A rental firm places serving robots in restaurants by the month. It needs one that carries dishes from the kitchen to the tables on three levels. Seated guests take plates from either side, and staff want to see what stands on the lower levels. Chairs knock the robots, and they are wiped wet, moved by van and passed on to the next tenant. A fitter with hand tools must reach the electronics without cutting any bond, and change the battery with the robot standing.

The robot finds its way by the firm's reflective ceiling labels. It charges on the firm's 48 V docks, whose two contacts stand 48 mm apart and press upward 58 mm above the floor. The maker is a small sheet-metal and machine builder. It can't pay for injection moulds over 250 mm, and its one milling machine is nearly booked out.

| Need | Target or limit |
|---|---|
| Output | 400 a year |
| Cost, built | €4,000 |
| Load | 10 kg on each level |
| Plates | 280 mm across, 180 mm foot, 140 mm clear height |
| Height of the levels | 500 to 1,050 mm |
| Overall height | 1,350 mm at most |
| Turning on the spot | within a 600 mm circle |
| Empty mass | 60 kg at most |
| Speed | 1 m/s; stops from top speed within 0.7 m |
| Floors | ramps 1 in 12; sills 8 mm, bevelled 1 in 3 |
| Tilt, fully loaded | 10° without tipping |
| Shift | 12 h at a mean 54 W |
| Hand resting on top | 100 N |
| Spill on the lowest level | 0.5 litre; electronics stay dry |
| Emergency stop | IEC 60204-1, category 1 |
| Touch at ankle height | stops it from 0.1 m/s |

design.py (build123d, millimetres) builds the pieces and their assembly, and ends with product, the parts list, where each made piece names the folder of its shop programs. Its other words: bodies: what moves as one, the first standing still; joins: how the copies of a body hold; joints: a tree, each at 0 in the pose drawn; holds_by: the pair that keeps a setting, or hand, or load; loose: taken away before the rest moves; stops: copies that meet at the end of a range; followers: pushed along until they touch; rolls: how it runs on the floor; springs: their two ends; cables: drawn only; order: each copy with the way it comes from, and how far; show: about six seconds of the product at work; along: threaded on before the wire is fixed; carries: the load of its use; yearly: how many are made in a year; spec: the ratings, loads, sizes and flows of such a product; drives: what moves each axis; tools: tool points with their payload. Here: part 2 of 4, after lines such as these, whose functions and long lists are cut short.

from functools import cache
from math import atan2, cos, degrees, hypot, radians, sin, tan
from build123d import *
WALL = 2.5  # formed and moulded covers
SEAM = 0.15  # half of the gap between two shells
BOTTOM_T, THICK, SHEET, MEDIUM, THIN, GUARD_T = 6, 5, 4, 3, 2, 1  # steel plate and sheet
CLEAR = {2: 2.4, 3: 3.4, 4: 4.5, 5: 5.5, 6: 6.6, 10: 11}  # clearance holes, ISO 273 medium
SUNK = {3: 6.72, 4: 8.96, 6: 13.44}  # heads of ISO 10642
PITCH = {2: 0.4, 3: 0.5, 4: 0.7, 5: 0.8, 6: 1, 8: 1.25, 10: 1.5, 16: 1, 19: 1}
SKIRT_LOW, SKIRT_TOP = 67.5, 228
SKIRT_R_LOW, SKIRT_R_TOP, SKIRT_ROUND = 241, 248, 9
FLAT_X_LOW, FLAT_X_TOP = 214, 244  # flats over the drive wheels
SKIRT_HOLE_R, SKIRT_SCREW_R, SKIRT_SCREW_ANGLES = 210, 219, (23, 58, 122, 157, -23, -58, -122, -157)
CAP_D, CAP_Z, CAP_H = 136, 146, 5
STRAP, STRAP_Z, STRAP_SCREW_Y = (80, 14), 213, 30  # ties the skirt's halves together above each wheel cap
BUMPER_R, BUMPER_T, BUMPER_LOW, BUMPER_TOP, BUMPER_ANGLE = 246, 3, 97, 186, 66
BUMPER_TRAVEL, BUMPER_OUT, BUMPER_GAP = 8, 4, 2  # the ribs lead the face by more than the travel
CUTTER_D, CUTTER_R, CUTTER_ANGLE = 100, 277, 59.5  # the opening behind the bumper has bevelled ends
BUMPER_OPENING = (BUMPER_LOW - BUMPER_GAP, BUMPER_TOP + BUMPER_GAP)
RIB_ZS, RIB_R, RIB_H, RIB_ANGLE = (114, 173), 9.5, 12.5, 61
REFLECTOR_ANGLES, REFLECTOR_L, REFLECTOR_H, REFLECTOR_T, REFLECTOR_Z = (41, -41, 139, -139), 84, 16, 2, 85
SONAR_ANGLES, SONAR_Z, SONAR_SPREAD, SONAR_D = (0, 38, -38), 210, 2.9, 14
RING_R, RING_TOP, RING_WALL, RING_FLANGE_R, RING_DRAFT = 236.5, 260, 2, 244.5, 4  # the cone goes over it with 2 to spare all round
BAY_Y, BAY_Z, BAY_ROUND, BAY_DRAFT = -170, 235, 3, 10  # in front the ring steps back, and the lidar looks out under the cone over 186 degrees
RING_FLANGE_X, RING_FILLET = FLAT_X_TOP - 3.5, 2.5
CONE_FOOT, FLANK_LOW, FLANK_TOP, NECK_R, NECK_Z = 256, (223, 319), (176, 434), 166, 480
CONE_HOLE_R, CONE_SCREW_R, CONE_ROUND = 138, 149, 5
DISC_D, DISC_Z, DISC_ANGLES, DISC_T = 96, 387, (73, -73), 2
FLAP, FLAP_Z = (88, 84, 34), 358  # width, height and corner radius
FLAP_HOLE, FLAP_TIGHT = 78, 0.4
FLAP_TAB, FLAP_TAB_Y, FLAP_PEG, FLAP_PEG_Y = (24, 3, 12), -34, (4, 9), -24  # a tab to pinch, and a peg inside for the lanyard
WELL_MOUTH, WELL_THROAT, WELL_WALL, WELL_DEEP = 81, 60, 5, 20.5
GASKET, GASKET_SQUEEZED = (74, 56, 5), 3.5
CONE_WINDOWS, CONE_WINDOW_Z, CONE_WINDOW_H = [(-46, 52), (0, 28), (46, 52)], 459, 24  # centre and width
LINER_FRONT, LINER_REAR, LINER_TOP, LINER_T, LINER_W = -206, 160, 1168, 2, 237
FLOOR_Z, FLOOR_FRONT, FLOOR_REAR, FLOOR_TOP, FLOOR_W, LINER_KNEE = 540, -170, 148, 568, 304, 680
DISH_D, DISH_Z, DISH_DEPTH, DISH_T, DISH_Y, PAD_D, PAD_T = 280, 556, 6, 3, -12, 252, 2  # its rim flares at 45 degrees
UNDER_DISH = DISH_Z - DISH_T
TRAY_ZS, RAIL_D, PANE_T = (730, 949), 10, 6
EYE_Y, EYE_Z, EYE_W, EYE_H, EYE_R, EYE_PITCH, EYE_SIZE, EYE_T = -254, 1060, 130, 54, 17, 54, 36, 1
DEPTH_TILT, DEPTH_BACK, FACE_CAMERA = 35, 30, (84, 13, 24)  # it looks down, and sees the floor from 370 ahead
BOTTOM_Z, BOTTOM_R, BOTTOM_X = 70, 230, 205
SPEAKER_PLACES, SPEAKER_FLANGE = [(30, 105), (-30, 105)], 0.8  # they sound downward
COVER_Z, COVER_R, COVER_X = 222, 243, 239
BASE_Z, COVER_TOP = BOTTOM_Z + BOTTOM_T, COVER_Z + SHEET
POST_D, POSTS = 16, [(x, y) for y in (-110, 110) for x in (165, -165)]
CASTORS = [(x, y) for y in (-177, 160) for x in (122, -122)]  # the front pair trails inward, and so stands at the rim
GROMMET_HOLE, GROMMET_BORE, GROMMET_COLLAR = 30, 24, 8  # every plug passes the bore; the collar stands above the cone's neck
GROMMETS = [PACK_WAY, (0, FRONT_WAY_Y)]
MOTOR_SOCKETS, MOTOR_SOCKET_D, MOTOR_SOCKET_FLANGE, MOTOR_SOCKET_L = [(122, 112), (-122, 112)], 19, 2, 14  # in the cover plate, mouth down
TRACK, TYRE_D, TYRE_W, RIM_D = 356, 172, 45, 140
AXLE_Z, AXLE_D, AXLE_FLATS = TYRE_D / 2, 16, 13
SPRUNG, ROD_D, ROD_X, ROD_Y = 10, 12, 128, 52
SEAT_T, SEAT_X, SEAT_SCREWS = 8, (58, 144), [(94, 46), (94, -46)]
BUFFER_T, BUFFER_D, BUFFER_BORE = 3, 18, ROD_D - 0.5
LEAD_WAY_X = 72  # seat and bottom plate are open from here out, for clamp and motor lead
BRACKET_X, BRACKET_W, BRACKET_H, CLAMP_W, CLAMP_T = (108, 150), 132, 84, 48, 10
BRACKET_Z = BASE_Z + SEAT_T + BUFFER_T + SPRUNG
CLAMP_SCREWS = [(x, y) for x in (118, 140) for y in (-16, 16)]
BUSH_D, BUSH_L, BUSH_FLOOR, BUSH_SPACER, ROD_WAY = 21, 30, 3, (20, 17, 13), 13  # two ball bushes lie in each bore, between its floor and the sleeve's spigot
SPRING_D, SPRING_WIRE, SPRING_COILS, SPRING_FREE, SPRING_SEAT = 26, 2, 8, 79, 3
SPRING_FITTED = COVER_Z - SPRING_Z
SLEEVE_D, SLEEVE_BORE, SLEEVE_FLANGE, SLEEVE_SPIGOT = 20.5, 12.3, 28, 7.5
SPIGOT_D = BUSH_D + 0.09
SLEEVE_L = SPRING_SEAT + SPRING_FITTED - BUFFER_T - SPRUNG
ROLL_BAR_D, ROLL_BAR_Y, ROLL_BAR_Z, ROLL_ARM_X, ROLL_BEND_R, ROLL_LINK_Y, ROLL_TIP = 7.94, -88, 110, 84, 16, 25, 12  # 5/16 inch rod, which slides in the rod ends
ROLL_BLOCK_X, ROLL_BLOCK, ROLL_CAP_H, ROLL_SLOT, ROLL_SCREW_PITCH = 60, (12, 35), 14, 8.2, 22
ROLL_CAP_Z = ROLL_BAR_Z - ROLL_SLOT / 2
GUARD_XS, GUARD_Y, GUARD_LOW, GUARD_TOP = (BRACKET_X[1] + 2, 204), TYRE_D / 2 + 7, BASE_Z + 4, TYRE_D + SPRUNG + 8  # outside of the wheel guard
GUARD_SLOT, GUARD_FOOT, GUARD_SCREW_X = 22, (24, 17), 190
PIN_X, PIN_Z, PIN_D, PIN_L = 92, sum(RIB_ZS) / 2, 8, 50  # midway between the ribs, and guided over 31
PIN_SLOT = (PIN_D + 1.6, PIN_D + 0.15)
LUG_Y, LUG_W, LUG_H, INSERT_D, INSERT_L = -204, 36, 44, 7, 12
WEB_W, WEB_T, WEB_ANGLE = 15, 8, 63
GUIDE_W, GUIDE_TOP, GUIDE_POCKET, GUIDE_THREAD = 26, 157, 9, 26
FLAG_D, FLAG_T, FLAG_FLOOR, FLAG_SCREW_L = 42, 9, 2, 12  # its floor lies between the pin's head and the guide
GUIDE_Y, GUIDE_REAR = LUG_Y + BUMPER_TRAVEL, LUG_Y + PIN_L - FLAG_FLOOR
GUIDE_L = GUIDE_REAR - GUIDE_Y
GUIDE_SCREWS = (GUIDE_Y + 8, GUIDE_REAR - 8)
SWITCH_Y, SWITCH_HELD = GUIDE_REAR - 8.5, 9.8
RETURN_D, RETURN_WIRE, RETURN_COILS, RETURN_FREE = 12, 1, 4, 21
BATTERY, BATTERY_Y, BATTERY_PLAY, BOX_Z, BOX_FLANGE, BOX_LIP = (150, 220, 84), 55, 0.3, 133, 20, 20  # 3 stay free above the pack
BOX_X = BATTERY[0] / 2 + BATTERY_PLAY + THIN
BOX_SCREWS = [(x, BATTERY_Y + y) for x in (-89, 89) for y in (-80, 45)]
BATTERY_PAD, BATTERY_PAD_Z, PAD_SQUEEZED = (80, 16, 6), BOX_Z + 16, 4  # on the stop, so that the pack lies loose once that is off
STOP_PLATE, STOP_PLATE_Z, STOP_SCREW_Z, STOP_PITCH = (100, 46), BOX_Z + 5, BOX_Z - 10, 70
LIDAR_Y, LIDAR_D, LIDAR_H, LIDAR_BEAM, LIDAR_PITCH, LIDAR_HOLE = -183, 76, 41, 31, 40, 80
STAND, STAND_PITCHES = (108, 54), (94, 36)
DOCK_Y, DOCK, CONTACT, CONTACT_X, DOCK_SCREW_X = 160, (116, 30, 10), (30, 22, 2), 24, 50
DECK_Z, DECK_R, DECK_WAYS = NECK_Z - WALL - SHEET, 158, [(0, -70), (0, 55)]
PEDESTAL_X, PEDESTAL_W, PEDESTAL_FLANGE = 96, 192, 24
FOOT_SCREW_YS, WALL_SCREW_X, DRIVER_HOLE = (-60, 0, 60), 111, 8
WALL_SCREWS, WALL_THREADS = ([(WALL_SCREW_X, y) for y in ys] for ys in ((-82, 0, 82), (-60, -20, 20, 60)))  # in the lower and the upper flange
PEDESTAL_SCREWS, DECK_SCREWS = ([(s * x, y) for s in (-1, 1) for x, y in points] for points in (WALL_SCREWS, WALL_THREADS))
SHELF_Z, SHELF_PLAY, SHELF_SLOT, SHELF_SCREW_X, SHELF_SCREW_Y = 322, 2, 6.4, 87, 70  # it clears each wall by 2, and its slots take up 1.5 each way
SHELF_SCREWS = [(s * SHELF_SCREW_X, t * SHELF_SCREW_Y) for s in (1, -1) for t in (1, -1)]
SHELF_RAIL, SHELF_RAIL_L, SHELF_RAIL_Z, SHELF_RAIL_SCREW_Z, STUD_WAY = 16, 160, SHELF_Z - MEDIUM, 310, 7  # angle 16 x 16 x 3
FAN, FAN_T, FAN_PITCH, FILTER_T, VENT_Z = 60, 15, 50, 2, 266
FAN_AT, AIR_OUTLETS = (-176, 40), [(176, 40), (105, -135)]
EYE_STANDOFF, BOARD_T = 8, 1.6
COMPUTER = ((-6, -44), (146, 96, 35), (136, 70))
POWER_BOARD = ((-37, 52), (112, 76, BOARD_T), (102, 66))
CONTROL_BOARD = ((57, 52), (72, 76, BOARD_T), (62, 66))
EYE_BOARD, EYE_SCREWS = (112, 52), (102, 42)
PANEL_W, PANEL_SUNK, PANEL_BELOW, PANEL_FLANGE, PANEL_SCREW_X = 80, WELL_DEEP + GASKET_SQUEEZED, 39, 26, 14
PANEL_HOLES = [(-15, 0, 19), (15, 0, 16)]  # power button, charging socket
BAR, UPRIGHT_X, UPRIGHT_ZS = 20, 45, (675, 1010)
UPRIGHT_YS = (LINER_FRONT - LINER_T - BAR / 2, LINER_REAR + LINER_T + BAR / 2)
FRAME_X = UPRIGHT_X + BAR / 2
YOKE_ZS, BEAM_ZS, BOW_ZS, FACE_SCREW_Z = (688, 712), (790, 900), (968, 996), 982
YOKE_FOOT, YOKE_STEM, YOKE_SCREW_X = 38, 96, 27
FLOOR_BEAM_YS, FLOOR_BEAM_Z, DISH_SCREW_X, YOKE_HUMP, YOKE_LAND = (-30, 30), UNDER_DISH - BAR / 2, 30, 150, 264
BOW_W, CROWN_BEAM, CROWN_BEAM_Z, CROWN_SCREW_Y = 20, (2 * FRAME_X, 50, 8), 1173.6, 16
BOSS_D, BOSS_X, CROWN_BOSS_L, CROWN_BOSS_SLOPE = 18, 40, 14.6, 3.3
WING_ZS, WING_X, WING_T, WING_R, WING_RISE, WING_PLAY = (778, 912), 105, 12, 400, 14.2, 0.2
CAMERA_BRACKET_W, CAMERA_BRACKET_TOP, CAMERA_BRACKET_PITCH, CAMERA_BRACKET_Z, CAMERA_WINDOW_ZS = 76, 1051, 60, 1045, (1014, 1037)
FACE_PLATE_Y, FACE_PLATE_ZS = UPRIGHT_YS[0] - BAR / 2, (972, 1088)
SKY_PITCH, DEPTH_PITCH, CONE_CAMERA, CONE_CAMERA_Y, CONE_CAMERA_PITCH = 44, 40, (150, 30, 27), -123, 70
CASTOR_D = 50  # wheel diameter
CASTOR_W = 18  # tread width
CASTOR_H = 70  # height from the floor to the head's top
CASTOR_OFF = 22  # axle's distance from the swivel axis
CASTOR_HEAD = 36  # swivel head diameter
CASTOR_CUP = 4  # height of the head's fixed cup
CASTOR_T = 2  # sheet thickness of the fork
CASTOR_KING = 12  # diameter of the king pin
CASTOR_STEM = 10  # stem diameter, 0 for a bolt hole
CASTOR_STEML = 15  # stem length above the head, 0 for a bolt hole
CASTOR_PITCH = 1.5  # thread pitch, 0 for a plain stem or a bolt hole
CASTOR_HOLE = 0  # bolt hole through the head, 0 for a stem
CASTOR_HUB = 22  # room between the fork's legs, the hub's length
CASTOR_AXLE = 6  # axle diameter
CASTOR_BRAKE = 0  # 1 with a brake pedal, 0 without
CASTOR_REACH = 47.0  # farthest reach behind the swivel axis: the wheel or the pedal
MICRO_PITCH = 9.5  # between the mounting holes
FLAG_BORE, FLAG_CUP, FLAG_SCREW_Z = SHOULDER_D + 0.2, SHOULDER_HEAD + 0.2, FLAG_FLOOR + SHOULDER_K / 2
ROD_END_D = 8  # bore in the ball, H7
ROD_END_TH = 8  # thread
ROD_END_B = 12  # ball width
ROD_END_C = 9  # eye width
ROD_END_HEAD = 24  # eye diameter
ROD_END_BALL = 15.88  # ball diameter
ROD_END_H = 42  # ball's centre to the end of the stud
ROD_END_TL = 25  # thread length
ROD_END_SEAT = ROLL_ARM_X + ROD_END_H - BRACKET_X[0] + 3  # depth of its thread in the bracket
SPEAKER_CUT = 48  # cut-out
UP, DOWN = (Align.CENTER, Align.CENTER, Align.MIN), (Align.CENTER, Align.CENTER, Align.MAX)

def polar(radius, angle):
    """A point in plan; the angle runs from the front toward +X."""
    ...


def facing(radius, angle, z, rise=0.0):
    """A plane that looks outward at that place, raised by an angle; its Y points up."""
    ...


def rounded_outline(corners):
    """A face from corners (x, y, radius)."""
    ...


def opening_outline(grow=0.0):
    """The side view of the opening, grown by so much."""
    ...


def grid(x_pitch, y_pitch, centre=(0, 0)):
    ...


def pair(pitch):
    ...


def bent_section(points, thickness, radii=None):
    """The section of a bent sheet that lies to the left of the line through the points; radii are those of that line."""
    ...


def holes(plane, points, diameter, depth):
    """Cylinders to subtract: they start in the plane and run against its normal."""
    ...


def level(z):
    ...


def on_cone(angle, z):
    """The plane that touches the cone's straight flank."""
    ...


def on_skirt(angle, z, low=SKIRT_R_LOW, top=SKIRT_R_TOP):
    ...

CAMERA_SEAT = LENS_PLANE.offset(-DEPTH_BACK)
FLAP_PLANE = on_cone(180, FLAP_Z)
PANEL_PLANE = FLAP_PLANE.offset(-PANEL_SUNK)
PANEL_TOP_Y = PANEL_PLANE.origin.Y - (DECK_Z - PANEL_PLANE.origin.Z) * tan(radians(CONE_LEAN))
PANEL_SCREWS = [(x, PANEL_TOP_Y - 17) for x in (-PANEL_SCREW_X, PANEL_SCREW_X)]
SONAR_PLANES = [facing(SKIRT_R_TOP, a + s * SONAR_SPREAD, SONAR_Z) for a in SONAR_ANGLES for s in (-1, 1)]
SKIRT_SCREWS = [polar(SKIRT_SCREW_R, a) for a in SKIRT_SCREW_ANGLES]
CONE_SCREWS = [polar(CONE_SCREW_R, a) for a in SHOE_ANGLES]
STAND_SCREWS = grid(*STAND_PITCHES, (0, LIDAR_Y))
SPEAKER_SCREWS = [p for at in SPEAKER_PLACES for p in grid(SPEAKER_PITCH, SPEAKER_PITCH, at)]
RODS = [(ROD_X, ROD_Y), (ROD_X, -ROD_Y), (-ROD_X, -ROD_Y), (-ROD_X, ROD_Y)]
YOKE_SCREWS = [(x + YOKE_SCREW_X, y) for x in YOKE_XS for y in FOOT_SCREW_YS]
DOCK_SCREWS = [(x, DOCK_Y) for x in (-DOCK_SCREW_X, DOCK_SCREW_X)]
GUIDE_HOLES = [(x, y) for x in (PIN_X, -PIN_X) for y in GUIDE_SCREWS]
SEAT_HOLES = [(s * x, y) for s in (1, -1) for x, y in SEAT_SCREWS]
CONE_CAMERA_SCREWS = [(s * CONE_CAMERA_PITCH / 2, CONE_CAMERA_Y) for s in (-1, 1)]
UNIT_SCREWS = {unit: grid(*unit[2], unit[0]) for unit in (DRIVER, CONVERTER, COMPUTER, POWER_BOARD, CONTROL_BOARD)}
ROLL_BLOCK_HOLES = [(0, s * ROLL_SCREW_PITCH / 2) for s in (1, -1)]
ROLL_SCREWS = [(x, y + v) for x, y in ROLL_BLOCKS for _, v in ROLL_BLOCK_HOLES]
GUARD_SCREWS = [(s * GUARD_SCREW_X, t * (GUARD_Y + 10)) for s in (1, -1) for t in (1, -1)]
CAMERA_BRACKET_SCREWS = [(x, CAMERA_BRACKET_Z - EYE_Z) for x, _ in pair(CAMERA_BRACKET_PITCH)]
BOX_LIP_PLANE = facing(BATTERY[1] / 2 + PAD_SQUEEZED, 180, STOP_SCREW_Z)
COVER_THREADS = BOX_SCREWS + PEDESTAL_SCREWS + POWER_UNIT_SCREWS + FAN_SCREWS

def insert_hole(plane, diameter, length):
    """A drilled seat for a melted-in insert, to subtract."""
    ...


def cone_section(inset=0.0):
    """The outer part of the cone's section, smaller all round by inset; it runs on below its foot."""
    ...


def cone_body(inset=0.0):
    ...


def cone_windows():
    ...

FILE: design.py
def make_cone():
    with BuildPart() as cone:
        with BuildSketch(Plane.XZ.rotated((0, 0, 30))):
            add(cone_section())
            add(cone_section(WALL), mode=Mode.SUBTRACT)
            with Locations((CONE_HOLE_R, CONE_FOOT)):
                Rectangle(300, 300, align=Align.MIN, mode=Mode.INTERSECT)
        revolve(axis=Axis.Z)
        add(holes(level(NECK_Z), CONE_SCREWS, CLEAR[5], 5), mode=Mode.SUBTRACT)
        add(holes(FLAP_PLANE.offset(2), [(0, 0)], FLAP_HOLE, 16), mode=Mode.SUBTRACT)
        extrude(cone_windows(), amount=200, dir=(0, -1, 0), mode=Mode.SUBTRACT)
    return cone.part


def cone_under(z, inset=0.0):
    """The cone as a piece at that height on its flank sees it."""
    return on_cone(0, z).location.inverse() * cone_body(inset)


def make_side_disc():
    with BuildPart() as disc:
        Cylinder(DISC_D / 2, 30)
        add(cone_under(DISC_Z, -DISC_T), mode=Mode.INTERSECT)
        add(cone_under(DISC_Z), mode=Mode.SUBTRACT)
    return disc.part


def make_service_flap():  # keeps splashes off the power button and the socket
    with BuildPart() as flap:
        with BuildSketch():
            RectangleRounded(*FLAP)
        extrude(amount=15, both=True)
        add(cone_under(FLAP_Z), mode=Mode.SUBTRACT)
        with BuildSketch(level(-10)):  # plugs into the cone
            Circle(FLAP_HOLE / 2 + FLAP_TIGHT)
            Circle(FLAP_HOLE / 2 - DISC_T, mode=Mode.SUBTRACT)
        extrude(amount=15)
        with Locations((0, 0, -8.5)):  # a bead behind the wall keeps it in
            Torus(FLAP_HOLE / 2 - 0.2, 1)
        add(cone_under(FLAP_Z, -DISC_T), mode=Mode.INTERSECT)
        with BuildSketch(level(DISC_T / 2)), Locations((0, FLAP_TAB_Y)):
            SlotOverall(*FLAP_TAB[:2])
        extrude(amount=FLAP_TAB[2])
        with Locations((0, FLAP_PEG_Y, DISC_T / 2 - FLAP_PEG[1])):
            Cylinder(FLAP_PEG[0] / 2, FLAP_PEG[1], align=UP)
            Cylinder(FLAP_PEG[0] / 2 + 0.7, 2, align=UP)
    return flap.part


def make_service_well():
    throat, mouth = WELL_THROAT / 2, WELL_MOUTH / 2
    knee = mouth - throat - WELL_DEEP
    with BuildPart() as well:
        with BuildSketch(Plane.XZ):
            Polygon((throat, -WELL_DEEP), (throat + WELL_WALL, -WELL_DEEP), (mouth + WELL_WALL, knee), (mouth + WELL_WALL, 0), (mouth, 0), (mouth, knee),
                    (throat, 1.5 - WELL_DEEP), align=None)
        revolve(axis=Axis.Z)
        add(cone_under(FLAP_Z, WALL), mode=Mode.INTERSECT)
    return well.part


def make_well_gasket():  # closed cells
    return tube(*GASKET)


CAMERA_PANE, PANE_PLANE = (154, CONE_WINDOW_H + 7, 1.5), facing(FLANK_TOP[0], 0, CONE_WINDOW_Z - 1)


def make_camera_pane():
    with BuildPart() as pane:
        with BuildSketch():
            RectangleRounded(*CAMERA_PANE[:2], 6)
        extrude(amount=-60)
        add(PANE_PLANE.location.inverse() * cone_body(WALL), mode=Mode.INTERSECT)
        add(PANE_PLANE.location.inverse() * cone_body(WALL + CAMERA_PANE[2]), mode=Mode.SUBTRACT)
    return pane.part


def ring_radius(z):
    return RING_R - (z - SKIRT_TOP) * tan(radians(RING_DRAFT))


def ring_body(wall=0.0, top=RING_TOP):
    """The light ring as a solid, with the lidar's bay; with a wall, the room inside."""
    y, z, high = BAY_Y + wall, BAY_Z - wall, top + 1
    bay = rounded_outline([(-300, z, 0), (y, z, BAY_ROUND + wall), (y + (high - z) * tan(radians(BAY_DRAFT)), high, 0), (-300, high, 0)])
    with BuildPart(mode=Mode.PRIVATE) as body:
        with Locations(Location((0, 0, COVER_TOP), (0, 0, 90))):
            Cone(ring_radius(COVER_TOP) - wall, ring_radius(top) - wall, top - COVER_TOP, align=UP)
        extrude(Plane.YZ * bay, amount=300, both=True, mode=Mode.SUBTRACT)
        flank = body.faces().filter_by(GeomType.CONE)[0]
        fillet([e for e in flank.edges() if e.bounding_box().max.Y < BAY_Y / 2], BAY_ROUND - wall)
    return body.part


def make_light_ring():
    with BuildPart() as ring:
        with BuildSketch(level(COVER_TOP)):
            Circle(RING_FLANGE_R)
            Rectangle(2 * RING_FLANGE_X, 600, mode=Mode.INTERSECT)
        extrude(amount=RING_WALL)
        add(ring_body())
        fillet(ring.edges().filter_by(lambda e: e.geom_type == GeomType.CIRCLE and abs(e.radius - RING_R) < 0.01), RING_FILLET)
        add(ring_body(RING_WALL, RING_TOP + 8), mode=Mode.SUBTRACT)
        add(holes(level(RING_TOP), [(0, LIDAR_Y)], LIDAR_HOLE, RING_TOP - COVER_TOP), mode=Mode.SUBTRACT)
    return ring.part


@cache
def skirt_body(wall=0.0, top=SKIRT_TOP):
    """The skirt as a solid tub with a flat over each wheel; with a wall, the room inside."""
    low = SKIRT_LOW + wall
    r0, r1 = (-on_skirt(0, z).origin.Y - wall for z in (low, top))
    x0, x1 = (on_skirt(90, z, FLAT_X_LOW, FLAT_X_TOP).origin.X - wall for z in (low, top))
    with BuildPart(mode=Mode.PRIVATE) as tub:
        with Locations((0, 0, low)):
            Cone(r0, r1, top - low, align=UP)
        with BuildSketch(Plane.XZ):
            Polygon((-x0, low), (x0, low), (x1, top), (-x1, top), align=None)
        extrude(amount=300, both=True, mode=Mode.INTERSECT)
        fillet(tub.faces().sort_by(Axis.Z)[0].edges(), SKIRT_ROUND - wall)
    return tub.part


def skirt_floor_cut():
    with BuildSketch(mode=Mode.PRIVATE) as cut:
        Circle(SKIRT_HOLE_R)
        RectangleRounded(TRACK + TYRE_W + 6, TYRE_D + 8, 10)
        for x, y in CASTORS:  # open toward the seam, so that each half slides past its castors
            SlotCenterPoint((x, 0.8 * y), (x, y), CASTOR_HEAD + 4)
    return cut.sketch_local.face()


def band(inner, outer, low, top, half_angle):
    """A piece of a ring, centred on the front."""
    section = rounded_outline([(inner, low, 0), (outer, low, 0), (outer, top, 0), (inner, top, 0)])
    return Rot(0, 0, -90 - half_angle) * Solid.revolve((Plane.XZ * section).face(), 2 * half_angle, Axis.Z)


def skirt_half(side):
    """The front (-1) or rear (1) half of the tub; the seam runs under the wheel caps."""
    with BuildPart(mode=Mode.PRIVATE) as half:
        add(skirt_body())
        add(skirt_body(WALL, SKIRT_TOP + 8), mode=Mode.SUBTRACT)
        extrude(level(SKIRT_LOW - 1) * skirt_floor_cut(), amount=12, dir=(0, 0, 1), mode=Mode.SUBTRACT)
        add(holes(level(BOTTOM_Z + 1), SKIRT_SCREWS, CLEAR[5], 5), mode=Mode.SUBTRACT)
        split(bisect_by=Plane((0, 2 * side * SEAM, 0), z_dir=(0, side, 0)))
    return half.part


def make_skirt():
    with BuildPart() as skirt:
        add(skirt_half(-1))
        with BuildSketch(level(BUMPER_OPENING[0])):
            SlotArc(Edge.make_circle(CUTTER_R, start_angle=270 - CUTTER_ANGLE, end_angle=270 + CUTTER_ANGLE), CUTTER_D)
        extrude(amount=BUMPER_OPENING[1] - BUMPER_OPENING[0], mode=Mode.SUBTRACT)
        add([hole for plane in SONAR_PLANES for hole in holes(plane, [(0, 0)], SONAR_D, 8)], mode=Mode.SUBTRACT)
    return skirt.part


def strap_planes():
    """On the skirt's flats, at the screws that hold its rear half."""
    flats = [on_skirt(angle, STRAP_Z, FLAT_X_LOW, FLAT_X_TOP) for angle in (90, -90)]
    return [Plane(flat.origin + (0, STRAP_SCREW_Y, 0), x_dir=(0, 1, 0), z_dir=flat.z_dir) for flat in flats]


def make_rear_skirt():  # slides off to the rear, and so opens the battery bay
    with BuildPart() as skirt:
        add(skirt_half(1))
        add([hole for plane in strap_planes() for hole in holes(plane.offset(1), [(0, 0)], CLEAR[5], 2 * WALL)], mode=Mode.SUBTRACT)
    return skirt.part


def make_skirt_strap():  # bonded in the front half
    with BuildPart() as strap:
        with BuildSketch():
            with Locations((-STRAP_SCREW_Y, 0)):
                RectangleRounded(*STRAP, 5)
            Circle(2, mode=Mode.SUBTRACT)
        extrude(amount=MEDIUM)
    return strap.part


def cap_body(wall=0.0):
    """The wheel cap as a solid: a raised ring round a sunk field."""
    r, top = CAP_D / 2, CAP_H - wall
    section = rounded_outline([(0, 0, 0), (r - wall, 0, 0), (r - 1.5 - 0.7 * wall, top, 3 - wall), (r - 10 + 0.25 * wall, top, 4 - wall), (r - 14 + 0.25 * wall, top - 2, 2 + wall), (0, top - 2, 0)])
    return Solid.revolve((Plane.XZ * section).face(), 360, Axis.Z)


def make_wheel_cap():
    with BuildPart() as cap:
        add(cap_body())
        add(cap_body(DISC_T), mode=Mode.SUBTRACT)
    return cap.part


def skirt_under(wall=0.0):
    """The skirt as a reflector sees it."""
    return on_skirt(0, REFLECTOR_Z).location.inverse() * skirt_body(wall)


def make_reflector():
    with BuildPart() as reflector:
        with BuildSketch():
            RectangleRounded(REFLECTOR_L, REFLECTOR_H, 2)
        extrude(amount=10, both=True)
        add(skirt_under(-REFLECTOR_T), mode=Mode.INTERSECT)
        add(skirt_under(), mode=Mode.SUBTRACT)
    return reflector.part


def make_bumper():
    with BuildPart() as bumper:
        add(band(BUMPER_R - BUMPER_T, BUMPER_R, BUMPER_LOW, BUMPER_TOP, BUMPER_ANGLE))
    return bumper.part


def make_bumper_rib():
    core = BUMPER_R + RIB_H - RIB_R
    with BuildPart() as rib:
        with BuildSketch(Plane((*polar(core, -RIB_ANGLE), 0), x_dir=(*polar(-1, -RIB_ANGLE), 0), z_dir=(*polar(1, 90 - RIB_ANGLE), 0))):
            Circle(RIB_R)
        revolve(axis=Axis.Z, revolution_arc=2 * RIB_ANGLE)
        fillet([e for f in rib.faces().filter_by(GeomType.PLANE) for e in f.edges()], RIB_R - 2)
        Cylinder(BUMPER_R, 4 * RIB_R, mode=Mode.SUBTRACT)
    return rib.part


def make_bumper_web():  # bonded above and below the lugs, it carries a hit on the bumper's end to them
    with BuildPart() as web:
        add(band(BUMPER_R - BUMPER_T - WEB_W, BUMPER_R - BUMPER_T, 0, WEB_T, WEB_ANGLE))
    return web.part


# ---------------------------------------------------------------- Chassis
def make_bottom_plate():
    top = level(BASE_Z)
    with BuildPart() as plate:
        with BuildSketch(level(BOTTOM_Z)):
            Circle(BOTTOM_R)
            Rectangle(2 * BOTTOM_X, 3 * BOTTOM_R, mode=Mode.INTERSECT)
            for s in (1, -1):
                with Locations((s * (TRACK / 2 + 24), 0)):  # wheel well
                    RectangleRounded(100, TYRE_D + 10, 5, mode=Mode.SUBTRACT)
                with Locations((s * (LEAD_WAY_X + 50), 0)):  # way of the axle clamp
                    RectangleRounded(100, CLAMP_W + 8, 5, mode=Mode.SUBTRACT)
            with Locations((0, DOCK_Y)):
                SlotOverall(76, 16, mode=Mode.SUBTRACT)
            with Locations(*SPEAKER_PLACES):
                Circle(SPEAKER_CUT / 2, mode=Mode.SUBTRACT)
        extrude(amount=BOTTOM_T)
        add(holes(top, POSTS + RODS, CLEAR[6], BOTTOM_T) + holes(top, CASTORS, CLEAR[CASTOR_STEM], BOTTOM_T), mode=Mode.SUBTRACT)
        with Locations(*from_below(BOTTOM_Z, GUIDE_HOLES)):
            CounterSinkHole(CLEAR[6] / 2, SUNK[6] / 2, counter_sink_angle=90)
        add(holes(top, SEAT_HOLES, 6, BOTTOM_T) + holes(top, SKIRT_SCREWS + DOCK_SCREWS + GUARD_SCREWS, 4, BOTTOM_T), mode=Mode.SUBTRACT)
        add(holes(top, SPEAKER_SCREWS, 3, BOTTOM_T) + holes(top, ROLL_SCREWS, 5, BOTTOM_T), mode=Mode.SUBTRACT)
    return plate.part


def make_cover_plate():
    top = level(COVER_TOP)
    with BuildPart() as plate:
        with BuildSketch(level(COVER_Z)):
            Circle(COVER_R)
            Rectangle(2 * COVER_X, 3 * COVER_R, mode=Mode.INTERSECT)
            with Locations(FAN_AT, *AIR_OUTLETS):  # the fan draws filtered air up through one vent; the base breathes through the gap round the bumper
                Circle(FAN / 2 - 2, mode=Mode.SUBTRACT)
        extrude(amount=SHEET)
        add(holes(top, POSTS + RODS, CLEAR[6], SHEET) + holes(top, GROMMETS, GROMMET_HOLE, SHEET), mode=Mode.SUBTRACT)
        add(holes(top, MOTOR_SOCKETS, MOTOR_SOCKET_D + 0.3, SHEET), mode=Mode.SUBTRACT)
        add(holes(top, COVER_THREADS, 4, SHEET) + holes(top, STAND_SCREWS, 3, SHEET) + holes(top, [(0, LIDAR_Y)], LIDAR_HOLE, SHEET), mode=Mode.SUBTRACT)
    return plate.part


POST_L, END_THREAD = COVER_Z - BASE_Z, 14


def tapped(plane, points, size, depth):
    """Blind tapped holes to subtract: the thread, and the core hole that runs on."""
    return holes(plane, points, size, depth) + holes(plane.offset(-depth), points, round(size - PITCH[size], 1), 3 * PITCH[size])


def below(z):
    """A level plane that looks down; its Y is reversed."""
    return Plane((0, 0, z), x_dir=(1, 0, 0), z_dir=(0, 0, -1))


def make_post():
    with BuildPart() as post:
        Cylinder(POST_D / 2, POST_L, align=UP)
        chamfer(post.edges().filter_by(GeomType.CIRCLE), 0.8)
        add(tapped(level(POST_L), [(0, 0)], 6, END_THREAD) + tapped(below(0), [(0, 0)], 6, END_THREAD), mode=Mode.SUBTRACT)
    return post.part


ROD_GROUND = ROD_D - 0.03  # g6 with its hard chrome


def make_guide_rod():
    with BuildPart() as rod:
        Cylinder(ROD_GROUND / 2, POST_L, align=UP)
        chamfer(rod.edges().filter_by(GeomType.CIRCLE), 0.8)
        add(tapped(level(POST_L), [(0, 0)], 6, END_THREAD) + tapped(below(0), [(0, 0)], 6, END_THREAD), mode=Mode.SUBTRACT)
    return rod.part


def make_guide_seat():
    (x0, x1), y, notch = SEAT_X, BRACKET_W / 2 + 2, CLAMP_W / 2 + 4
    half = [(x0, -y, 5), (x1, -y, 5), (x1, -notch, 3), (LEAD_WAY_X, -notch, 5)]
    outline = rounded_outline(half + [(a, -b, r) for a, b, r in half[::-1]])
    with BuildPart() as seat:
        extrude(outline, amount=SEAT_T, dir=(0, 0, 1))
        add(holes(level(SEAT_T), RODS[:2], ROD_D, SEAT_T) + holes(level(SEAT_T), SEAT_SCREWS, CLEAR[6], SEAT_T), mode=Mode.SUBTRACT)
    return seat.part


CLAMP_Z = AXLE_Z - AXLE_FLATS / 2
JAW_Z, AXLE_SLOT = CLAMP_Z + 0.5, AXLE_D + 0.1
LINK_FACE = facing(-BRACKET_X[0], -90, ROLL_BAR_Z)


def make_motor_bracket():
    (x0, x1), top = BRACKET_X, BRACKET_Z + BRACKET_H
    with BuildPart() as bracket:
        with Locations(((x0 + x1) / 2, 0, top)):
            Box(x1 - x0, BRACKET_W, BRACKET_H, align=DOWN)
            Box(x1 - x0, CLAMP_W, top - JAW_Z, align=DOWN)
        with Locations(((x0 + x1) / 2, 0, AXLE_Z)):
            Box(x1 - x0, AXLE_SLOT, AXLE_FLATS, mode=Mode.SUBTRACT)
        add(holes(level(top), RODS[:2], BUSH_D, BRACKET_H - BUSH_FLOOR) + holes(below(BRACKET_Z), RODS[:2], ROD_WAY, BUSH_FLOOR), mode=Mode.SUBTRACT)
        mouths = bracket.edges().filter_by(GeomType.CIRCLE).group_by(Axis.Z)
        chamfer(mouths[0] + mouths[-1], 0.4)
        add(tapped(below(JAW_Z), CLAMP_SCREWS, 6, END_THREAD), mode=Mode.SUBTRACT)
        add(tapped(LINK_FACE, pair(2 * ROLL_LINK_Y), ROD_END_TH, ROD_END_SEAT), mode=Mode.SUBTRACT)  # one seat for the rod end on the left, one on the right
    return bracket.part


def make_axle_clamp():
    with BuildPart() as clamp:
        with BuildSketch():
            with Locations((sum(BRACKET_X) / 2, 0)):
                RectangleRounded(BRACKET_X[1] - BRACKET_X[0], CLAMP_W + 2, 3)
        extrude(amount=CLAMP_T)
        add(holes(level(CLAMP_T), CLAMP_SCREWS, CLEAR[6], CLAMP_T), mode=Mode.SUBTRACT)
    return clamp.part


def tube(outer, bore, length):
    with BuildPart() as part:
        Cylinder(outer / 2, length, align=UP)
        Hole(bore / 2)
    return part.part


def make_suspension_spring():
    return tube(SPRING_D, SPRING_D - 2 * SPRING_WIRE, SPRING_FITTED)


def make_spring_sleeve():  # seats and guides the spring, and ends the upward travel
    with BuildPart() as sleeve:
        Cylinder(SLEEVE_FLANGE / 2, SPRING_SEAT, align=UP)
        Cylinder(SLEEVE_D / 2, SLEEVE_L, align=UP)
        Cylinder(SPIGOT_D / 2, SLEEVE_SPIGOT, align=DOWN)
        chamfer([sleeve.edges().sort_by(Axis.Z)[k] for k in (0, -1)], 0.5)
        Hole(SLEEVE_BORE / 2)
    return sleeve.part


def make_buffer_washer():
    return tube(BUFFER_D, BUFFER_BORE, BUFFER_T)


def make_bush_spacer():
    return tube(*BUSH_SPACER)


def make_roll_bar():
    tip = ROLL_LINK_Y + ROLL_TIP - ROLL_BAR_Y
    with BuildPart() as bar:
        with BuildLine() as path:
            FilletPolyline((ROLL_ARM_X, tip), (ROLL_ARM_X, 0), (-ROLL_ARM_X, 0), (-ROLL_ARM_X, tip), radius=ROLL_BEND_R)
        with BuildSketch(Plane((ROLL_ARM_X, tip, 0), x_dir=(0, 0, 1), z_dir=(0, -1, 0))):
            Circle(ROLL_BAR_D / 2)
        sweep(path=path.line)
        chamfer([edge for face in bar.faces().filter_by(GeomType.PLANE) for edge in face.edges()], 0.5)
    return bar.part


def make_roll_bar_block():
    with BuildPart() as block:
        Box(*ROLL_BLOCK, ROLL_CAP_Z - BASE_Z, align=UP)
        with Locations(*ROLL_BLOCK_HOLES):
            Hole(CLEAR[5] / 2)
    return block.part


def roll_cap_blank():
    with BuildPart(mode=Mode.PRIVATE) as blank:
        with BuildSketch(Plane.YZ):
            Rectangle(ROLL_BLOCK[1], ROLL_CAP_H, align=(Align.CENTER, Align.MIN))
            SlotOverall(2 * ROLL_SLOT, ROLL_SLOT, rotation=90, mode=Mode.SUBTRACT)
        extrude(amount=ROLL_BLOCK[0] / 2, both=True)
    return blank.part


def make_roll_bar_cap():
    with BuildPart() as cap:
        add(roll_cap_blank())
        with Locations(*ROLL_BLOCK_HOLES):
            Hole(CLEAR[5] / 2)
    return cap.part


def make_wheel_guard():  # boxes the tyre in against the skirt, and keeps its spray off rods, springs and vents
    (x0, x1), y, knee, relief = GUARD_XS, GUARD_Y, GUARD_TOP - 4, 4
    sides = bent_section([(x1, y), (x0, y), (x0, -y), (x1, -y)], GUARD_T)
    roof = bent_section([(x1, GUARD_TOP), (x0, GUARD_TOP), (x0, knee)], GUARD_T)
    foot = bent_section([(y - GUARD_T, GUARD_LOW), (y - GUARD_T, BASE_Z), (y + GUARD_FOOT[1], BASE_Z)], GUARD_T)
    with BuildPart() as guard:
        extrude(Plane.YZ.offset(GUARD_SCREW_X) * foot, amount=GUARD_FOOT[0] / 2, both=True)
        mirror(about=Plane.XZ)
        extrude(level(GUARD_LOW) * sides, amount=knee - GUARD_LOW, dir=(0, 0, 1))
        extrude(Plane.XZ * roof, amount=y - relief, both=True)
        with BuildSketch(Plane.YZ.offset(x0)), Locations((0, AXLE_Z)):
            SlotCenterToCenter(2 * SPRUNG, GUARD_SLOT, rotation=90)
        extrude(amount=GUARD_T, mode=Mode.SUBTRACT)
        add(holes(level(BASE_Z + GUARD_T), GUARD_SCREWS[:2], CLEAR[4], GUARD_T), mode=Mode.SUBTRACT)
    return guard.part


def make_bumper_lug():
    with BuildPart() as lug:
        with BuildSketch():
            with Locations((PIN_X, LUG_Y)):
                Rectangle(LUG_W, 60, align=(Align.CENTER, Align.MAX))
            with Locations((0, -BUMPER_OUT)):
                Circle(BUMPER_R - BUMPER_T, mode=Mode.INTERSECT)
        extrude(amount=LUG_H / 2, both=True)
        add(insert_hole(Plane((PIN_X, LUG_Y, 0), z_dir=(0, 1, 0)), INSERT_D, INSERT_L), mode=Mode.SUBTRACT)
    return lug.part


def make_bumper_guide():
    front = facing(-GUIDE_Y, 0, PIN_Z)
    with BuildPart() as guide:
        with Locations((0, GUIDE_Y + GUIDE_L / 2, BASE_Z)):
            Box(GUIDE_W, GUIDE_L, GUIDE_TOP - BASE_Z, align=UP)
        with BuildSketch(front):  # wider than high: a hit at one end swings the bumper, and doesn't bind it
            SlotOverall(*PIN_SLOT)
        extrude(amount=-GUIDE_L, mode=Mode.SUBTRACT)
        add(holes(front, [(0, 0)], RETURN_D + 1, GUIDE_POCKET), mode=Mode.SUBTRACT)
        add(tapped(below(BASE_Z), [(0, -y) for y in GUIDE_SCREWS], 6, GUIDE_THREAD), mode=Mode.SUBTRACT)
        add(tapped(level(GUIDE_TOP), [(s * MICRO_PITCH / 2, SWITCH_Y) for s in (-1, 1)], 2, 6.5), mode=Mode.SUBTRACT)
    return guide.part


def make_bumper_spring():
    return tube(RETURN_D, RETURN_D - 2 * RETURN_WIRE, GUIDE_POCKET + BUMPER_TRAVEL)


FLAG_SCREW_AT = facing(FLAG_D / 2, 0, FLAG_SCREW_Z)


def make_switch_flag():  # a cup under the pin's head, which backs it; a set screw makes it follow the pin
    with BuildPart() as flag:
        Cylinder(FLAG_D / 2, FLAG_T, align=UP)
        with Locations(level(FLAG_T)):
            CounterBoreHole(FLAG_BORE / 2, FLAG_CUP / 2, FLAG_T - FLAG_FLOOR)
        add(holes(FLAG_SCREW_AT, [(0, 0)], 4, FLAG_D / 2), mode=Mode.SUBTRACT)
    return flag.part


def make_battery_box():  # open at the rear, where the pack slides out
    z, x, y = COVER_Z - THIN, BOX_X + BOX_FLANGE, BATTERY[1] / 2 + BATTERY_PLAY + THIN
    hat = bent_section([(-x, z), (-BOX_X, z), (-BOX_X, BOX_Z), (BOX_X, BOX_Z), (BOX_X, z), (x, z)], THIN)
    lip = bent_section([(-y, BOX_Z + BOX_LIP), (-y, BOX_Z), (0, BOX_Z)], THIN)
    back = BOX_LIP_PLANE.origin.Y - THIN
    apron = bent_section([(0, BOX_Z), (back, BOX_Z), (back, BOX_Z + THIN - BOX_LIP)], THIN)
    with BuildPart() as box:
        extrude(Plane.XZ * hat, amount=y - 10, both=True)
        for section in (lip, apron):
            extrude(Plane.YZ * section, amount=BOX_X - 20, both=True)
        add(holes(BOX_LIP_PLANE, pair(STOP_PITCH), 4, THIN), mode=Mode.SUBTRACT)
        add(holes(level(COVER_Z), [(a, b - BATTERY_Y) for a, b in BOX_SCREWS], CLEAR[4], THIN), mode=Mode.SUBTRACT)
    return box.part


def make_battery_stop():
    with BuildPart() as stop:
        with BuildSketch():
            RectangleRounded(*STOP_PLATE, 5)
            with Locations((0, STOP_SCREW_Z - STOP_PLATE_Z)), GridLocations(STOP_PITCH, 0, 2, 1):
                Circle(CLEAR[4] / 2, mode=Mode.SUBTRACT)
        extrude(amount=MEDIUM)
    return stop.part


def make_battery_pad():
    return rounded_block(BATTERY_PAD)


def make_lidar_stand():  # flat, and hung on four standoffs, so that the scan lies level with the cover plate
    with BuildPart() as stand:
        with BuildSketch():
            RectangleRounded(*STAND, 5)
            with Locations(*grid(*STAND_PITCHES), *grid(LIDAR_PITCH, LIDAR_PITCH)):
                Circle(CLEAR[3] / 2, mode=Mode.SUBTRACT)
        extrude(amount=THIN)
    return stand.part


def make_dock_block():
    top = level(DOCK[2])
    with BuildPart() as block:
        with BuildSketch():
            RectangleRounded(*DOCK[:2], 5)
        extrude(amount=DOCK[2])
        for x, d in ((DOCK_SCREW_X, CLEAR[4]), (CONTACT_X + 9, 3), (CONTACT_X - 9, 3), (CONTACT_X, 7)):
            add(holes(top, [(-x, 0), (x, 0)], d, DOCK[2]), mode=Mode.SUBTRACT)
    return block.part


def make_dock_contact():
    with BuildPart() as contact:
        with BuildSketch():
            RectangleRounded(*CONTACT[:2], 3)
            with GridLocations(18, 0, 2, 1):
                Circle(CLEAR[3] / 2, mode=Mode.SUBTRACT)
        extrude(amount=CONTACT[2])
    return contact.part


# ---------------------------------------------------------------- Pedestal and upper frame
SHELF_RAIL_SCREWS = [(s * SHELF_SCREW_Y, SHELF_RAIL_SCREW_Z) for s in (-1, 1)]
STUD_WAYS = [(x, s * y) for x, y in UNIT_SCREWS[CONTROL_BOARD][2:3] for s in (-1, 1)]  # in the rails, for the outer standoffs' studs


def make_pedestal_wall():
    x, side = PEDESTAL_X + PEDESTAL_FLANGE, Plane.YZ.offset(PEDESTAL_X + SHEET)
    channel = bent_section([(x, DECK_Z), (PEDESTAL_X, DECK_Z), (PEDESTAL_X, COVER_TOP), (x, COVER_TOP)], SHEET)
    with BuildPart() as wall:
        extrude(Plane.XZ * channel, amount=PEDESTAL_W / 2, both=True)
        add(holes(level(COVER_TOP + SHEET), WALL_SCREWS, CLEAR[4], SHEET) + holes(level(DECK_Z), WALL_THREADS, 4, SHEET), mode=Mode.SUBTRACT)
        add(holes(level(DECK_Z), WALL_SCREWS, DRIVER_HOLE, SHEET), mode=Mode.SUBTRACT)  # a straight driver reaches the lower screws
        add(holes(side, [(0, VENT_Z)], 44, SHEET) + holes(side, SHELF_RAIL_SCREWS, CLEAR[3], SHEET), mode=Mode.SUBTRACT)
    return wall.part


def shelf_rail_section():
    x, z, leg = PEDESTAL_X, SHELF_RAIL_Z, SHELF_RAIL
    return [(x, z), (x - leg, z), (x - leg, z - MEDIUM), (x - MEDIUM, z - MEDIUM), (x - MEDIUM, z - leg), (x, z - leg)]


def make_shelf_rail():
    top = level(SHELF_RAIL_Z)
    with BuildPart() as rail:
        with BuildSketch(Plane.XZ):
            Polygon(shelf_rail_section(), align=None)
        extrude(amount=SHELF_RAIL_L / 2, both=True)
        add(holes(Plane.YZ.offset(PEDESTAL_X), SHELF_RAIL_SCREWS, 3, MEDIUM), mode=Mode.SUBTRACT)
        add(holes(top, SHELF_SCREWS[:2], 3, MEDIUM) + holes(top, STUD_WAYS, STUD_WAY, MEDIUM), mode=Mode.SUBTRACT)
    return rail.part

def make_shelf():
    top = level(SHELF_Z)
    with BuildPart() as shelf:
        with BuildSketch(level(SHELF_RAIL_Z)):
            RectangleRounded(2 * (PEDESTAL_X - SHELF_PLAY), PEDESTAL_W, 3)
            with Locations(*SHELF_SCREWS):
                SlotOverall(SHELF_SLOT, CLEAR[3], mode=Mode.SUBTRACT)
        extrude(amount=MEDIUM)
        add(holes(top, UNIT_SCREWS[COMPUTER] + UNIT_SCREWS[POWER_BOARD] + UNIT_SCREWS[CONTROL_BOARD], 3, MEDIUM), mode=Mode.SUBTRACT)
    return shelf.part


def make_deck():
    top = level(DECK_Z + SHEET)
    with BuildPart() as deck:
        with Locations((0, 0, DECK_Z)):
            Cylinder(DECK_R, SHEET, align=UP)
        add(holes(top, DECK_SCREWS + PANEL_SCREWS, CLEAR[4], SHEET) + holes(top, CONE_CAMERA_SCREWS, CLEAR[3], SHEET), mode=Mode.SUBTRACT)
        add(holes(top, CONE_SCREWS, 5, SHEET) + holes(top, YOKE_SCREWS, 4, SHEET) + holes(top, DECK_WAYS, GROMMET_HOLE, SHEET), mode=Mode.SUBTRACT)
    return deck.part


def make_service_panel():
    foot = PANEL_PLANE.from_local_coords((0, -PANEL_BELOW))
    section = bent_section([(foot.Y, foot.Z), (PANEL_TOP_Y, DECK_Z), (PANEL_TOP_Y - PANEL_FLANGE, DECK_Z)], SHEET)
    with BuildPart() as panel:
        extrude(Plane.YZ * section, amount=PANEL_W / 2, both=True)
        add(holes(level(DECK_Z), PANEL_SCREWS, 4, SHEET), mode=Mode.SUBTRACT)
        for x, y, d in PANEL_HOLES:
            add(holes(PANEL_PLANE.offset(1), [(x, y)], d + 0.3, SHEET + 2), mode=Mode.SUBTRACT)
    return panel.part


def make_yoke():  # carries the lowest level and both legs
    z, (front, rear) = DECK_Z + SHEET, (UPRIGHT_YS[0] - BAR / 2, UPRIGHT_YS[1] + BAR / 2)
    top, root = YOKE_ZS[1] + 11, z + 24
    outline = rounded_outline([(-158, root, 15), (-187, 540, 40), (-217, 625, 60), (front, 680, 0), (front, top, 0),
                               (rear, top, 0), (rear, 640, 60), (168, 540, 40), (152, root, 15)])
    foot = bent_section([(0, root), (0, z), (YOKE_FOOT, z)], THICK)
    with BuildPart() as yoke:
        with BuildSketch(Plane.YZ):
            add(outline)
            add(opening_outline(LINER_T + 0.5), mode=Mode.SUBTRACT)
            for length, seat in ((YOKE_LAND, FLOOR_Z - LINER_T), (YOKE_HUMP, UNDER_DISH)):  # under the floor panel, and through its hatch under the dish
                with Locations((DISH_Y, seat)):
                    RectangleRounded(length, 30, 2, align=(Align.CENTER, Align.MAX))
            with Locations(*[(y, h) for y in UPRIGHT_YS for h in YOKE_ZS], *[(y, FLOOR_BEAM_Z) for y in FLOOR_BEAM_YS]):
                Circle(CLEAR[5] / 2, mode=Mode.SUBTRACT)
        extrude(amount=THICK)
        extrude(Plane.XZ * foot, amount=YOKE_STEM, both=True)
        add(holes(level(z + THICK), [(YOKE_SCREW_X, y) for y in FOOT_SCREW_YS], CLEAR[4], THICK), mode=Mode.SUBTRACT)
    return yoke.part


def make_floor_beam():
    with BuildPart() as beam:
        Box(2 * FRAME_X, BAR, BAR)
        for angle in (90, -90):
            add(tapped(facing(FRAME_X, angle, 0), [(0, 0)], 5, 13), mode=Mode.SUBTRACT)
        add(tapped(level(BAR / 2), pair(2 * DISH_SCREW_X), 3, 9), mode=Mode.SUBTRACT)
    return beam.part


def make_upright():
    side, face = Plane.YZ.offset(BAR / 2), Plane.XZ.offset(BAR / 2)
    with BuildPart() as upright:
        with Locations((0, 0, UPRIGHT_ZS[0])):
            Box(BAR, BAR, UPRIGHT_ZS[1] - UPRIGHT_ZS[0], align=UP)
        add(holes(side, [(0, z) for z in YOKE_ZS + BOW_ZS], 5, BAR) + holes(side, [(0, z) for z in BEAM_ZS], CLEAR[5], BAR), mode=Mode.SUBTRACT)
        add(holes(face, [(0, z) for z in (*TRAY_ZS, FACE_SCREW_Z)], 4, BAR), mode=Mode.SUBTRACT)
        with Locations(*on(face, [(0, z) for z in WING_ZS])):
            CounterSinkHole(CLEAR[4] / 2, SUNK[4] / 2, counter_sink_angle=90)
    return upright.part


BEAM_L = 2 * UPRIGHT_X - BAR


def make_cross_beam():
    with BuildPart() as beam:
        Box(BEAM_L, BAR, BAR)
        for s in (1, -1):
            add(tapped(Plane((s * BEAM_L / 2, 0, 0), z_dir=(s, 0, 0)), [(0, 0)], 5, 12), mode=Mode.SUBTRACT)
    return beam.part


def make_crown_bow():
    with BuildPart() as bow:
        with BuildSketch(Plane.YZ):
            add(opening_outline(BOW_W + 1))
            add(opening_outline(LINER_T + 0.5), mode=Mode.SUBTRACT)
            with Locations((0, BOW_ZS[0] - 10)):
                Rectangle(600, 300, align=(Align.CENTER, Align.MIN), mode=Mode.INTERSECT)
            with Locations(*[(y, z) for y in UPRIGHT_YS for z in BOW_ZS]):
                Circle(CLEAR[5] / 2, mode=Mode.SUBTRACT)
            with Locations(*[(s * CROWN_SCREW_Y, CROWN_BEAM_Z + CROWN_BEAM[2] / 2) for s in (-1, 1)]):
                Circle(CLEAR[4] / 2, mode=Mode.SUBTRACT)
        extrude(amount=MEDIUM)
    return bow.part


def make_crown_beam():
    top = level(CROWN_BEAM[2] / 2)
    with BuildPart() as beam:
        Box(*CROWN_BEAM)
        add(holes(top, [(-BOSS_X, 0), (BOSS_X, 0)], CLEAR[4], CROWN_BEAM[2]), mode=Mode.SUBTRACT)
        add(holes(top, [(s * SKY_PITCH / 2, 0) for s in (-1, 1)], CLEAR[3], CROWN_BEAM[2]), mode=Mode.SUBTRACT)
        for s in (1, -1):
            end = Plane((s * FRAME_X, 0, 0), x_dir=(0, 1, 0), z_dir=(s, 0, 0))
            add(tapped(end, [(-CROWN_SCREW_Y, 0), (CROWN_SCREW_Y, 0)], 4, 11), mode=Mode.SUBTRACT)
    return beam.part


def make_face_plate():
    low, top = (z - EYE_Z for z in FACE_PLATE_ZS)
    with BuildPart() as plate:
        with BuildSketch():
            with Locations((0, (low + top) / 2)):
                RectangleRounded(EYE_BOARD[0] + 1, top - low, 9)
            SlotOverall(40, 16, mode=Mode.SUBTRACT)
            with Locations((0, sum(CAMERA_WINDOW_ZS) / 2 - EYE_Z)):
                RectangleRounded(FACE_CAMERA[0] + 4, CAMERA_WINDOW_ZS[1] - CAMERA_WINDOW_ZS[0], 2, mode=Mode.SUBTRACT)
        extrude(amount=MEDIUM)
        add(holes(level(MEDIUM), grid(*EYE_SCREWS) + CAMERA_BRACKET_SCREWS, 3, MEDIUM), mode=Mode.SUBTRACT)
        add(holes(level(MEDIUM), [(s * UPRIGHT_X, FACE_SCREW_Z - EYE_Z) for s in (-1, 1)], CLEAR[4], MEDIUM), mode=Mode.SUBTRACT)
    return plate.part


def make_camera_bracket():  # behind the face plate; it tips the face camera toward the floor
    foot = CAMERA_SEAT.from_local_coords((0, -FACE_CAMERA[1] / 2))
    knee = foot.Z + (foot.Y - FACE_PLATE_Y) / tan(radians(DEPTH_TILT))
    section = bent_section([(FACE_PLATE_Y, CAMERA_BRACKET_TOP), (FACE_PLATE_Y, knee), (foot.Y, foot.Z)], THIN)
    with BuildPart() as bracket:
        extrude(Plane.YZ * section, amount=CAMERA_BRACKET_W / 2, both=True)
        add(holes(facing(-FACE_PLATE_Y, 0, CAMERA_BRACKET_Z), pair(CAMERA_BRACKET_PITCH), CLEAR[3], THIN), mode=Mode.SUBTRACT)
        add(holes(CAMERA_SEAT, pair(DEPTH_PITCH), CLEAR[3], THIN), mode=Mode.SUBTRACT)
    return bracket.part


def bare_board(size, pitches):
    with BuildPart() as board:
        with BuildSketch():
            RectangleRounded(*size[:2], BOARD_R)
            with GridLocations(*pitches, 2, 2):
                Circle(BOARD_HOLE / 2, mode=Mode.SUBTRACT)
        extrude(amount=BOARD_T)
    return board.part


BOARD_R, BOARD_HOLE = 3, 3.2
# Plugs on the boards, from each board's centre
POWER_PLUGS = {"battery": (-30, 29), "drives": (26, 29), "socket": (-38, -30), "dock": (-22, -30), "button": (-4, -30), "stop": (14, -30), "converter": (32, -30),
               "coil": (22, 5), "gate": (3.5, -11), "front stop": (-14, -14)}
CONTROL_PLUGS = {"supply": (-14, 32), "can": (10, 32), "computer": (-13, -32), "sonar": (11, -32), "bumper": (30, 14), "ring": (30, -10), "eyes": (-30, 14),
                 "trays": (-30, -10), "watch": (-12, -22), "enable": (6, -22), "front watch": (-14, -6)}


def make_power_board():
    return bare_board(*POWER_BOARD[1:])


def make_control_board():
    return bare_board(*CONTROL_BOARD[1:])


def make_eye_board():
    return bare_board(EYE_BOARD, EYE_SCREWS)


# ---------------------------------------------------------------- Bought units, but for their faces
HUB_BEARING, HUB_BEARING_Z = (35, 17, 10), 10.5  # 6003
AXLE_END = BRACKET_X[0] + 1 - TRACK / 2


def make_hub_stator():  # axle with two flats, and the wound core; the axis is Z, outward
    shoulder = BRACKET_X[1] - TRACK / 2
    with BuildPart() as stator:
        with BuildSketch(level(AXLE_END)):
            Circle(AXLE_D / 2)
            Rectangle(2 * AXLE_D, AXLE_FLATS, mode=Mode.INTERSECT)
        extrude(amount=shoulder - AXLE_END)
        with Locations((0, 0, shoulder)):
            Cylinder(HUB_BEARING[1] / 2, HUB_BEARING_Z + HUB_BEARING[2] - 0.5 - shoulder, align=UP)
        Cylinder(42, 6)
        with BuildSketch():
            Circle(60)
            Circle(40, mode=Mode.SUBTRACT)
            with PolarLocations(55, 27):
                Rectangle(14, 3, mode=Mode.SUBTRACT)
        extrude(amount=14, both=True)
        with Locations((0, 0, AXLE_END)):  # the lead's way
            Cylinder(4, -AXLE_END, align=UP, mode=Mode.SUBTRACT)
    return stator.part


def make_hub_rotor():  # magnet ring and both covers
    w, seat, end = TYRE_W / 2, HUB_BEARING[0] / 2, HUB_BEARING_Z + HUB_BEARING[2]
    inside = [(seat, end), (seat, HUB_BEARING_Z), (seat + 5, HUB_BEARING_Z), (seat + 8, w - 4), (61, w - 4)]
    with BuildPart() as rotor:
        with BuildSketch(Plane.XZ):
            Polygon((0, w), (0, end), *inside, *[(r, -z) for r, z in inside[::-1]], (13, -end), (13, -w), (RIM_D / 2, -w), (RIM_D / 2, w), align=None)
        revolve(axis=Axis.Z)
    return rotor.part


def make_hub_bearing():
    return tube(*HUB_BEARING)


def make_tyre():
    with BuildPart() as tyre:
        Cylinder(TYRE_D / 2, TYRE_W)
        fillet(tyre.edges().filter_by(GeomType.CIRCLE), 10)
        Hole(RIM_D / 2)
    return tyre.part


def make_bush():
    with BuildPart() as bush:
        Cylinder(BUSH_D / 2, BUSH_L, align=UP)
        chamfer(bush.edges().filter_by(GeomType.CIRCLE), 0.4)
        with Locations((0, 0, 3.5), (0, 0, BUSH_L - 4.8)):  # grooves for retaining rings
            Cylinder(BUSH_D, 1.3, align=UP, mode=Mode.SUBTRACT)
            Cylinder(BUSH_D / 2 - 0.5, 1.3, align=UP)
        with Locations((0, 0, 0), (0, 0, BUSH_L)):  # the wiper seals lie a little inside the sleeve
            Cylinder(BUSH_D / 2 - 2.2, 1.2, mode=Mode.SUBTRACT)
        Hole(ROD_D / 2)
    return bush.part


def make_rod_end():  # its bore lies along Y, and its stud points down
    neck, tip = -(ROD_END_BALL + ROD_END_HEAD) / 4, PITCH[ROD_END_TH]
    with BuildPart() as body:
        Cylinder(ROD_END_HEAD / 2, ROD_END_C, rotation=(90, 0, 0))
        fillet(body.edges().filter_by(GeomType.CIRCLE), ROD_END_C * 0.15)
        with BuildSketch(Plane.XZ):
            Polygon((0, -ROD_END_H), (ROD_END_TH / 2 - 0.7 * tip, -ROD_END_H), (ROD_END_TH / 2, tip - ROD_END_H), (ROD_END_TH / 2, ROD_END_TL - ROD_END_H),
                    (ROD_END_TH * 0.56, -ROD_END_HEAD / 2 - tip), (ROD_END_TH * 0.58, neck), (0, neck), align=None)
        revolve(axis=Axis.Z)
        Sphere(ROD_END_BALL / 2 + 0.03, mode=Mode.SUBTRACT)
    return body.part


def make_rod_end_ball():
    with BuildPart() as ball:
        Sphere(ROD_END_BALL / 2)
        Box(ROD_END_BALL, ROD_END_B, ROD_END_BALL, mode=Mode.INTERSECT)
        Cylinder(ROD_END_D / 2, ROD_END_B, rotation=(90, 0, 0), mode=Mode.SUBTRACT)
    return ball.part


def make_castor_plate():
    down = (Align.CENTER, Align.CENTER, Align.MAX)
    with BuildPart() as head:
        Cylinder(CASTOR_HEAD / 2, CASTOR_CUP, align=down)
        fillet(head.edges().sort_by(Axis.Z)[-1], CASTOR_CUP * 0.5)
        Cylinder(CASTOR_KING / 2, CASTOR_CUP + CASTOR_T + 2.4, align=down)
        with Locations((0, 0, -CASTOR_CUP - CASTOR_T - 0.4)):
            Cylinder(CASTOR_KING / 2 + 2.5, 2, align=down)  # the king pin's riveted end, under the fork
        if CASTOR_HOLE:
            Cylinder(CASTOR_HOLE / 2, 3 * CASTOR_H, mode=Mode.SUBTRACT)
        else:
            Cylinder(CASTOR_STEM / 2, CASTOR_STEML, align=(Align.CENTER, Align.CENTER, Align.MIN))
            chamfer(head.edges().sort_by(Axis.Z)[-1], 1)
            if not CASTOR_PITCH:  # groove of the spring ring
                with Locations((0, 0, CASTOR_STEML * 0.7)):
                    Torus(CASTOR_STEM / 2 + 0.4, 1, mode=Mode.SUBTRACT)
    return head.part


def make_castor_fork():
    top = -CASTOR_CUP - 0.2
    axle = CASTOR_D / 2 - CASTOR_H
    with BuildPart() as fork:
        with BuildSketch(Plane.XY.offset(top)):
            Circle(CASTOR_HEAD / 2)
            Rectangle(CASTOR_HEAD * 0.7, CASTOR_HUB + 2 * CASTOR_T)
        extrude(amount=-CASTOR_T)
        for s in (-1, 1):  # the legs trail back to the axle
            with BuildSketch(Plane.XZ.offset(s * (CASTOR_HUB + CASTOR_T) / 2)):
                with Locations((0, top - CASTOR_T / 2)):
                    Rectangle(CASTOR_HEAD * 0.7, CASTOR_T)
                with Locations((CASTOR_OFF, axle)):
                    Circle(CASTOR_AXLE * 1.3)
                make_hull()
            extrude(amount=CASTOR_T / 2, both=True)
        if CASTOR_BRAKE:
            with BuildSketch(Plane.XZ):
                with Locations((CASTOR_OFF, axle)):
                    Circle(CASTOR_D / 2 + 4.5)
                    Circle(CASTOR_D / 2 + 2, mode=Mode.SUBTRACT)
                    with Locations((0, CASTOR_D / 2)):
                        Rectangle(CASTOR_D * 0.54, CASTOR_D * 0.3, mode=Mode.INTERSECT)
                with Locations((CASTOR_REACH, axle + CASTOR_D * 0.42 + 1.5)):
                    Rectangle(CASTOR_REACH - CASTOR_OFF - CASTOR_D * 0.25, 3, align=(Align.MAX, Align.MIN))
            extrude(amount=CASTOR_HUB / 2, both=True)
        with Locations(Location((CASTOR_OFF, 0, axle), (90, 0, 0))):
            Cylinder(CASTOR_AXLE / 2, CASTOR_HUB + 2 * CASTOR_T)
            Cylinder(CASTOR_AXLE * 0.85, CASTOR_HUB + 2 * CASTOR_T + CASTOR_AXLE * 0.8)  # axle heads
            Cylinder(CASTOR_AXLE * 0.85, CASTOR_HUB, mode=Mode.SUBTRACT)
            Cylinder(CASTOR_AXLE / 2, CASTOR_HUB)
        Cylinder(CASTOR_KING / 2 + 0.1, 2 * (CASTOR_CUP + CASTOR_T + 0.2), mode=Mode.SUBTRACT)
    return fork.part


def make_castor_wheel():
    with BuildPart() as wheel:
        with Locations(Location((CASTOR_OFF, 0, CASTOR_D / 2 - CASTOR_H), (90, 0, 0))):
            Cylinder(CASTOR_D / 2, CASTOR_W)
            fillet(wheel.edges().filter_by(GeomType.CIRCLE), CASTOR_W * 0.2)
            Cylinder(CASTOR_D * 0.37, CASTOR_W, mode=Mode.SUBTRACT)
            Cylinder(CASTOR_D * 0.37, CASTOR_W * 0.5)  # the wheel's web, set in from the tread
            Cylinder(CASTOR_AXLE * 1.15, CASTOR_HUB - 0.4)
            Cylinder(CASTOR_AXLE / 2 + 0.1, CASTOR_HUB, mode=Mode.SUBTRACT)
    return wheel.part
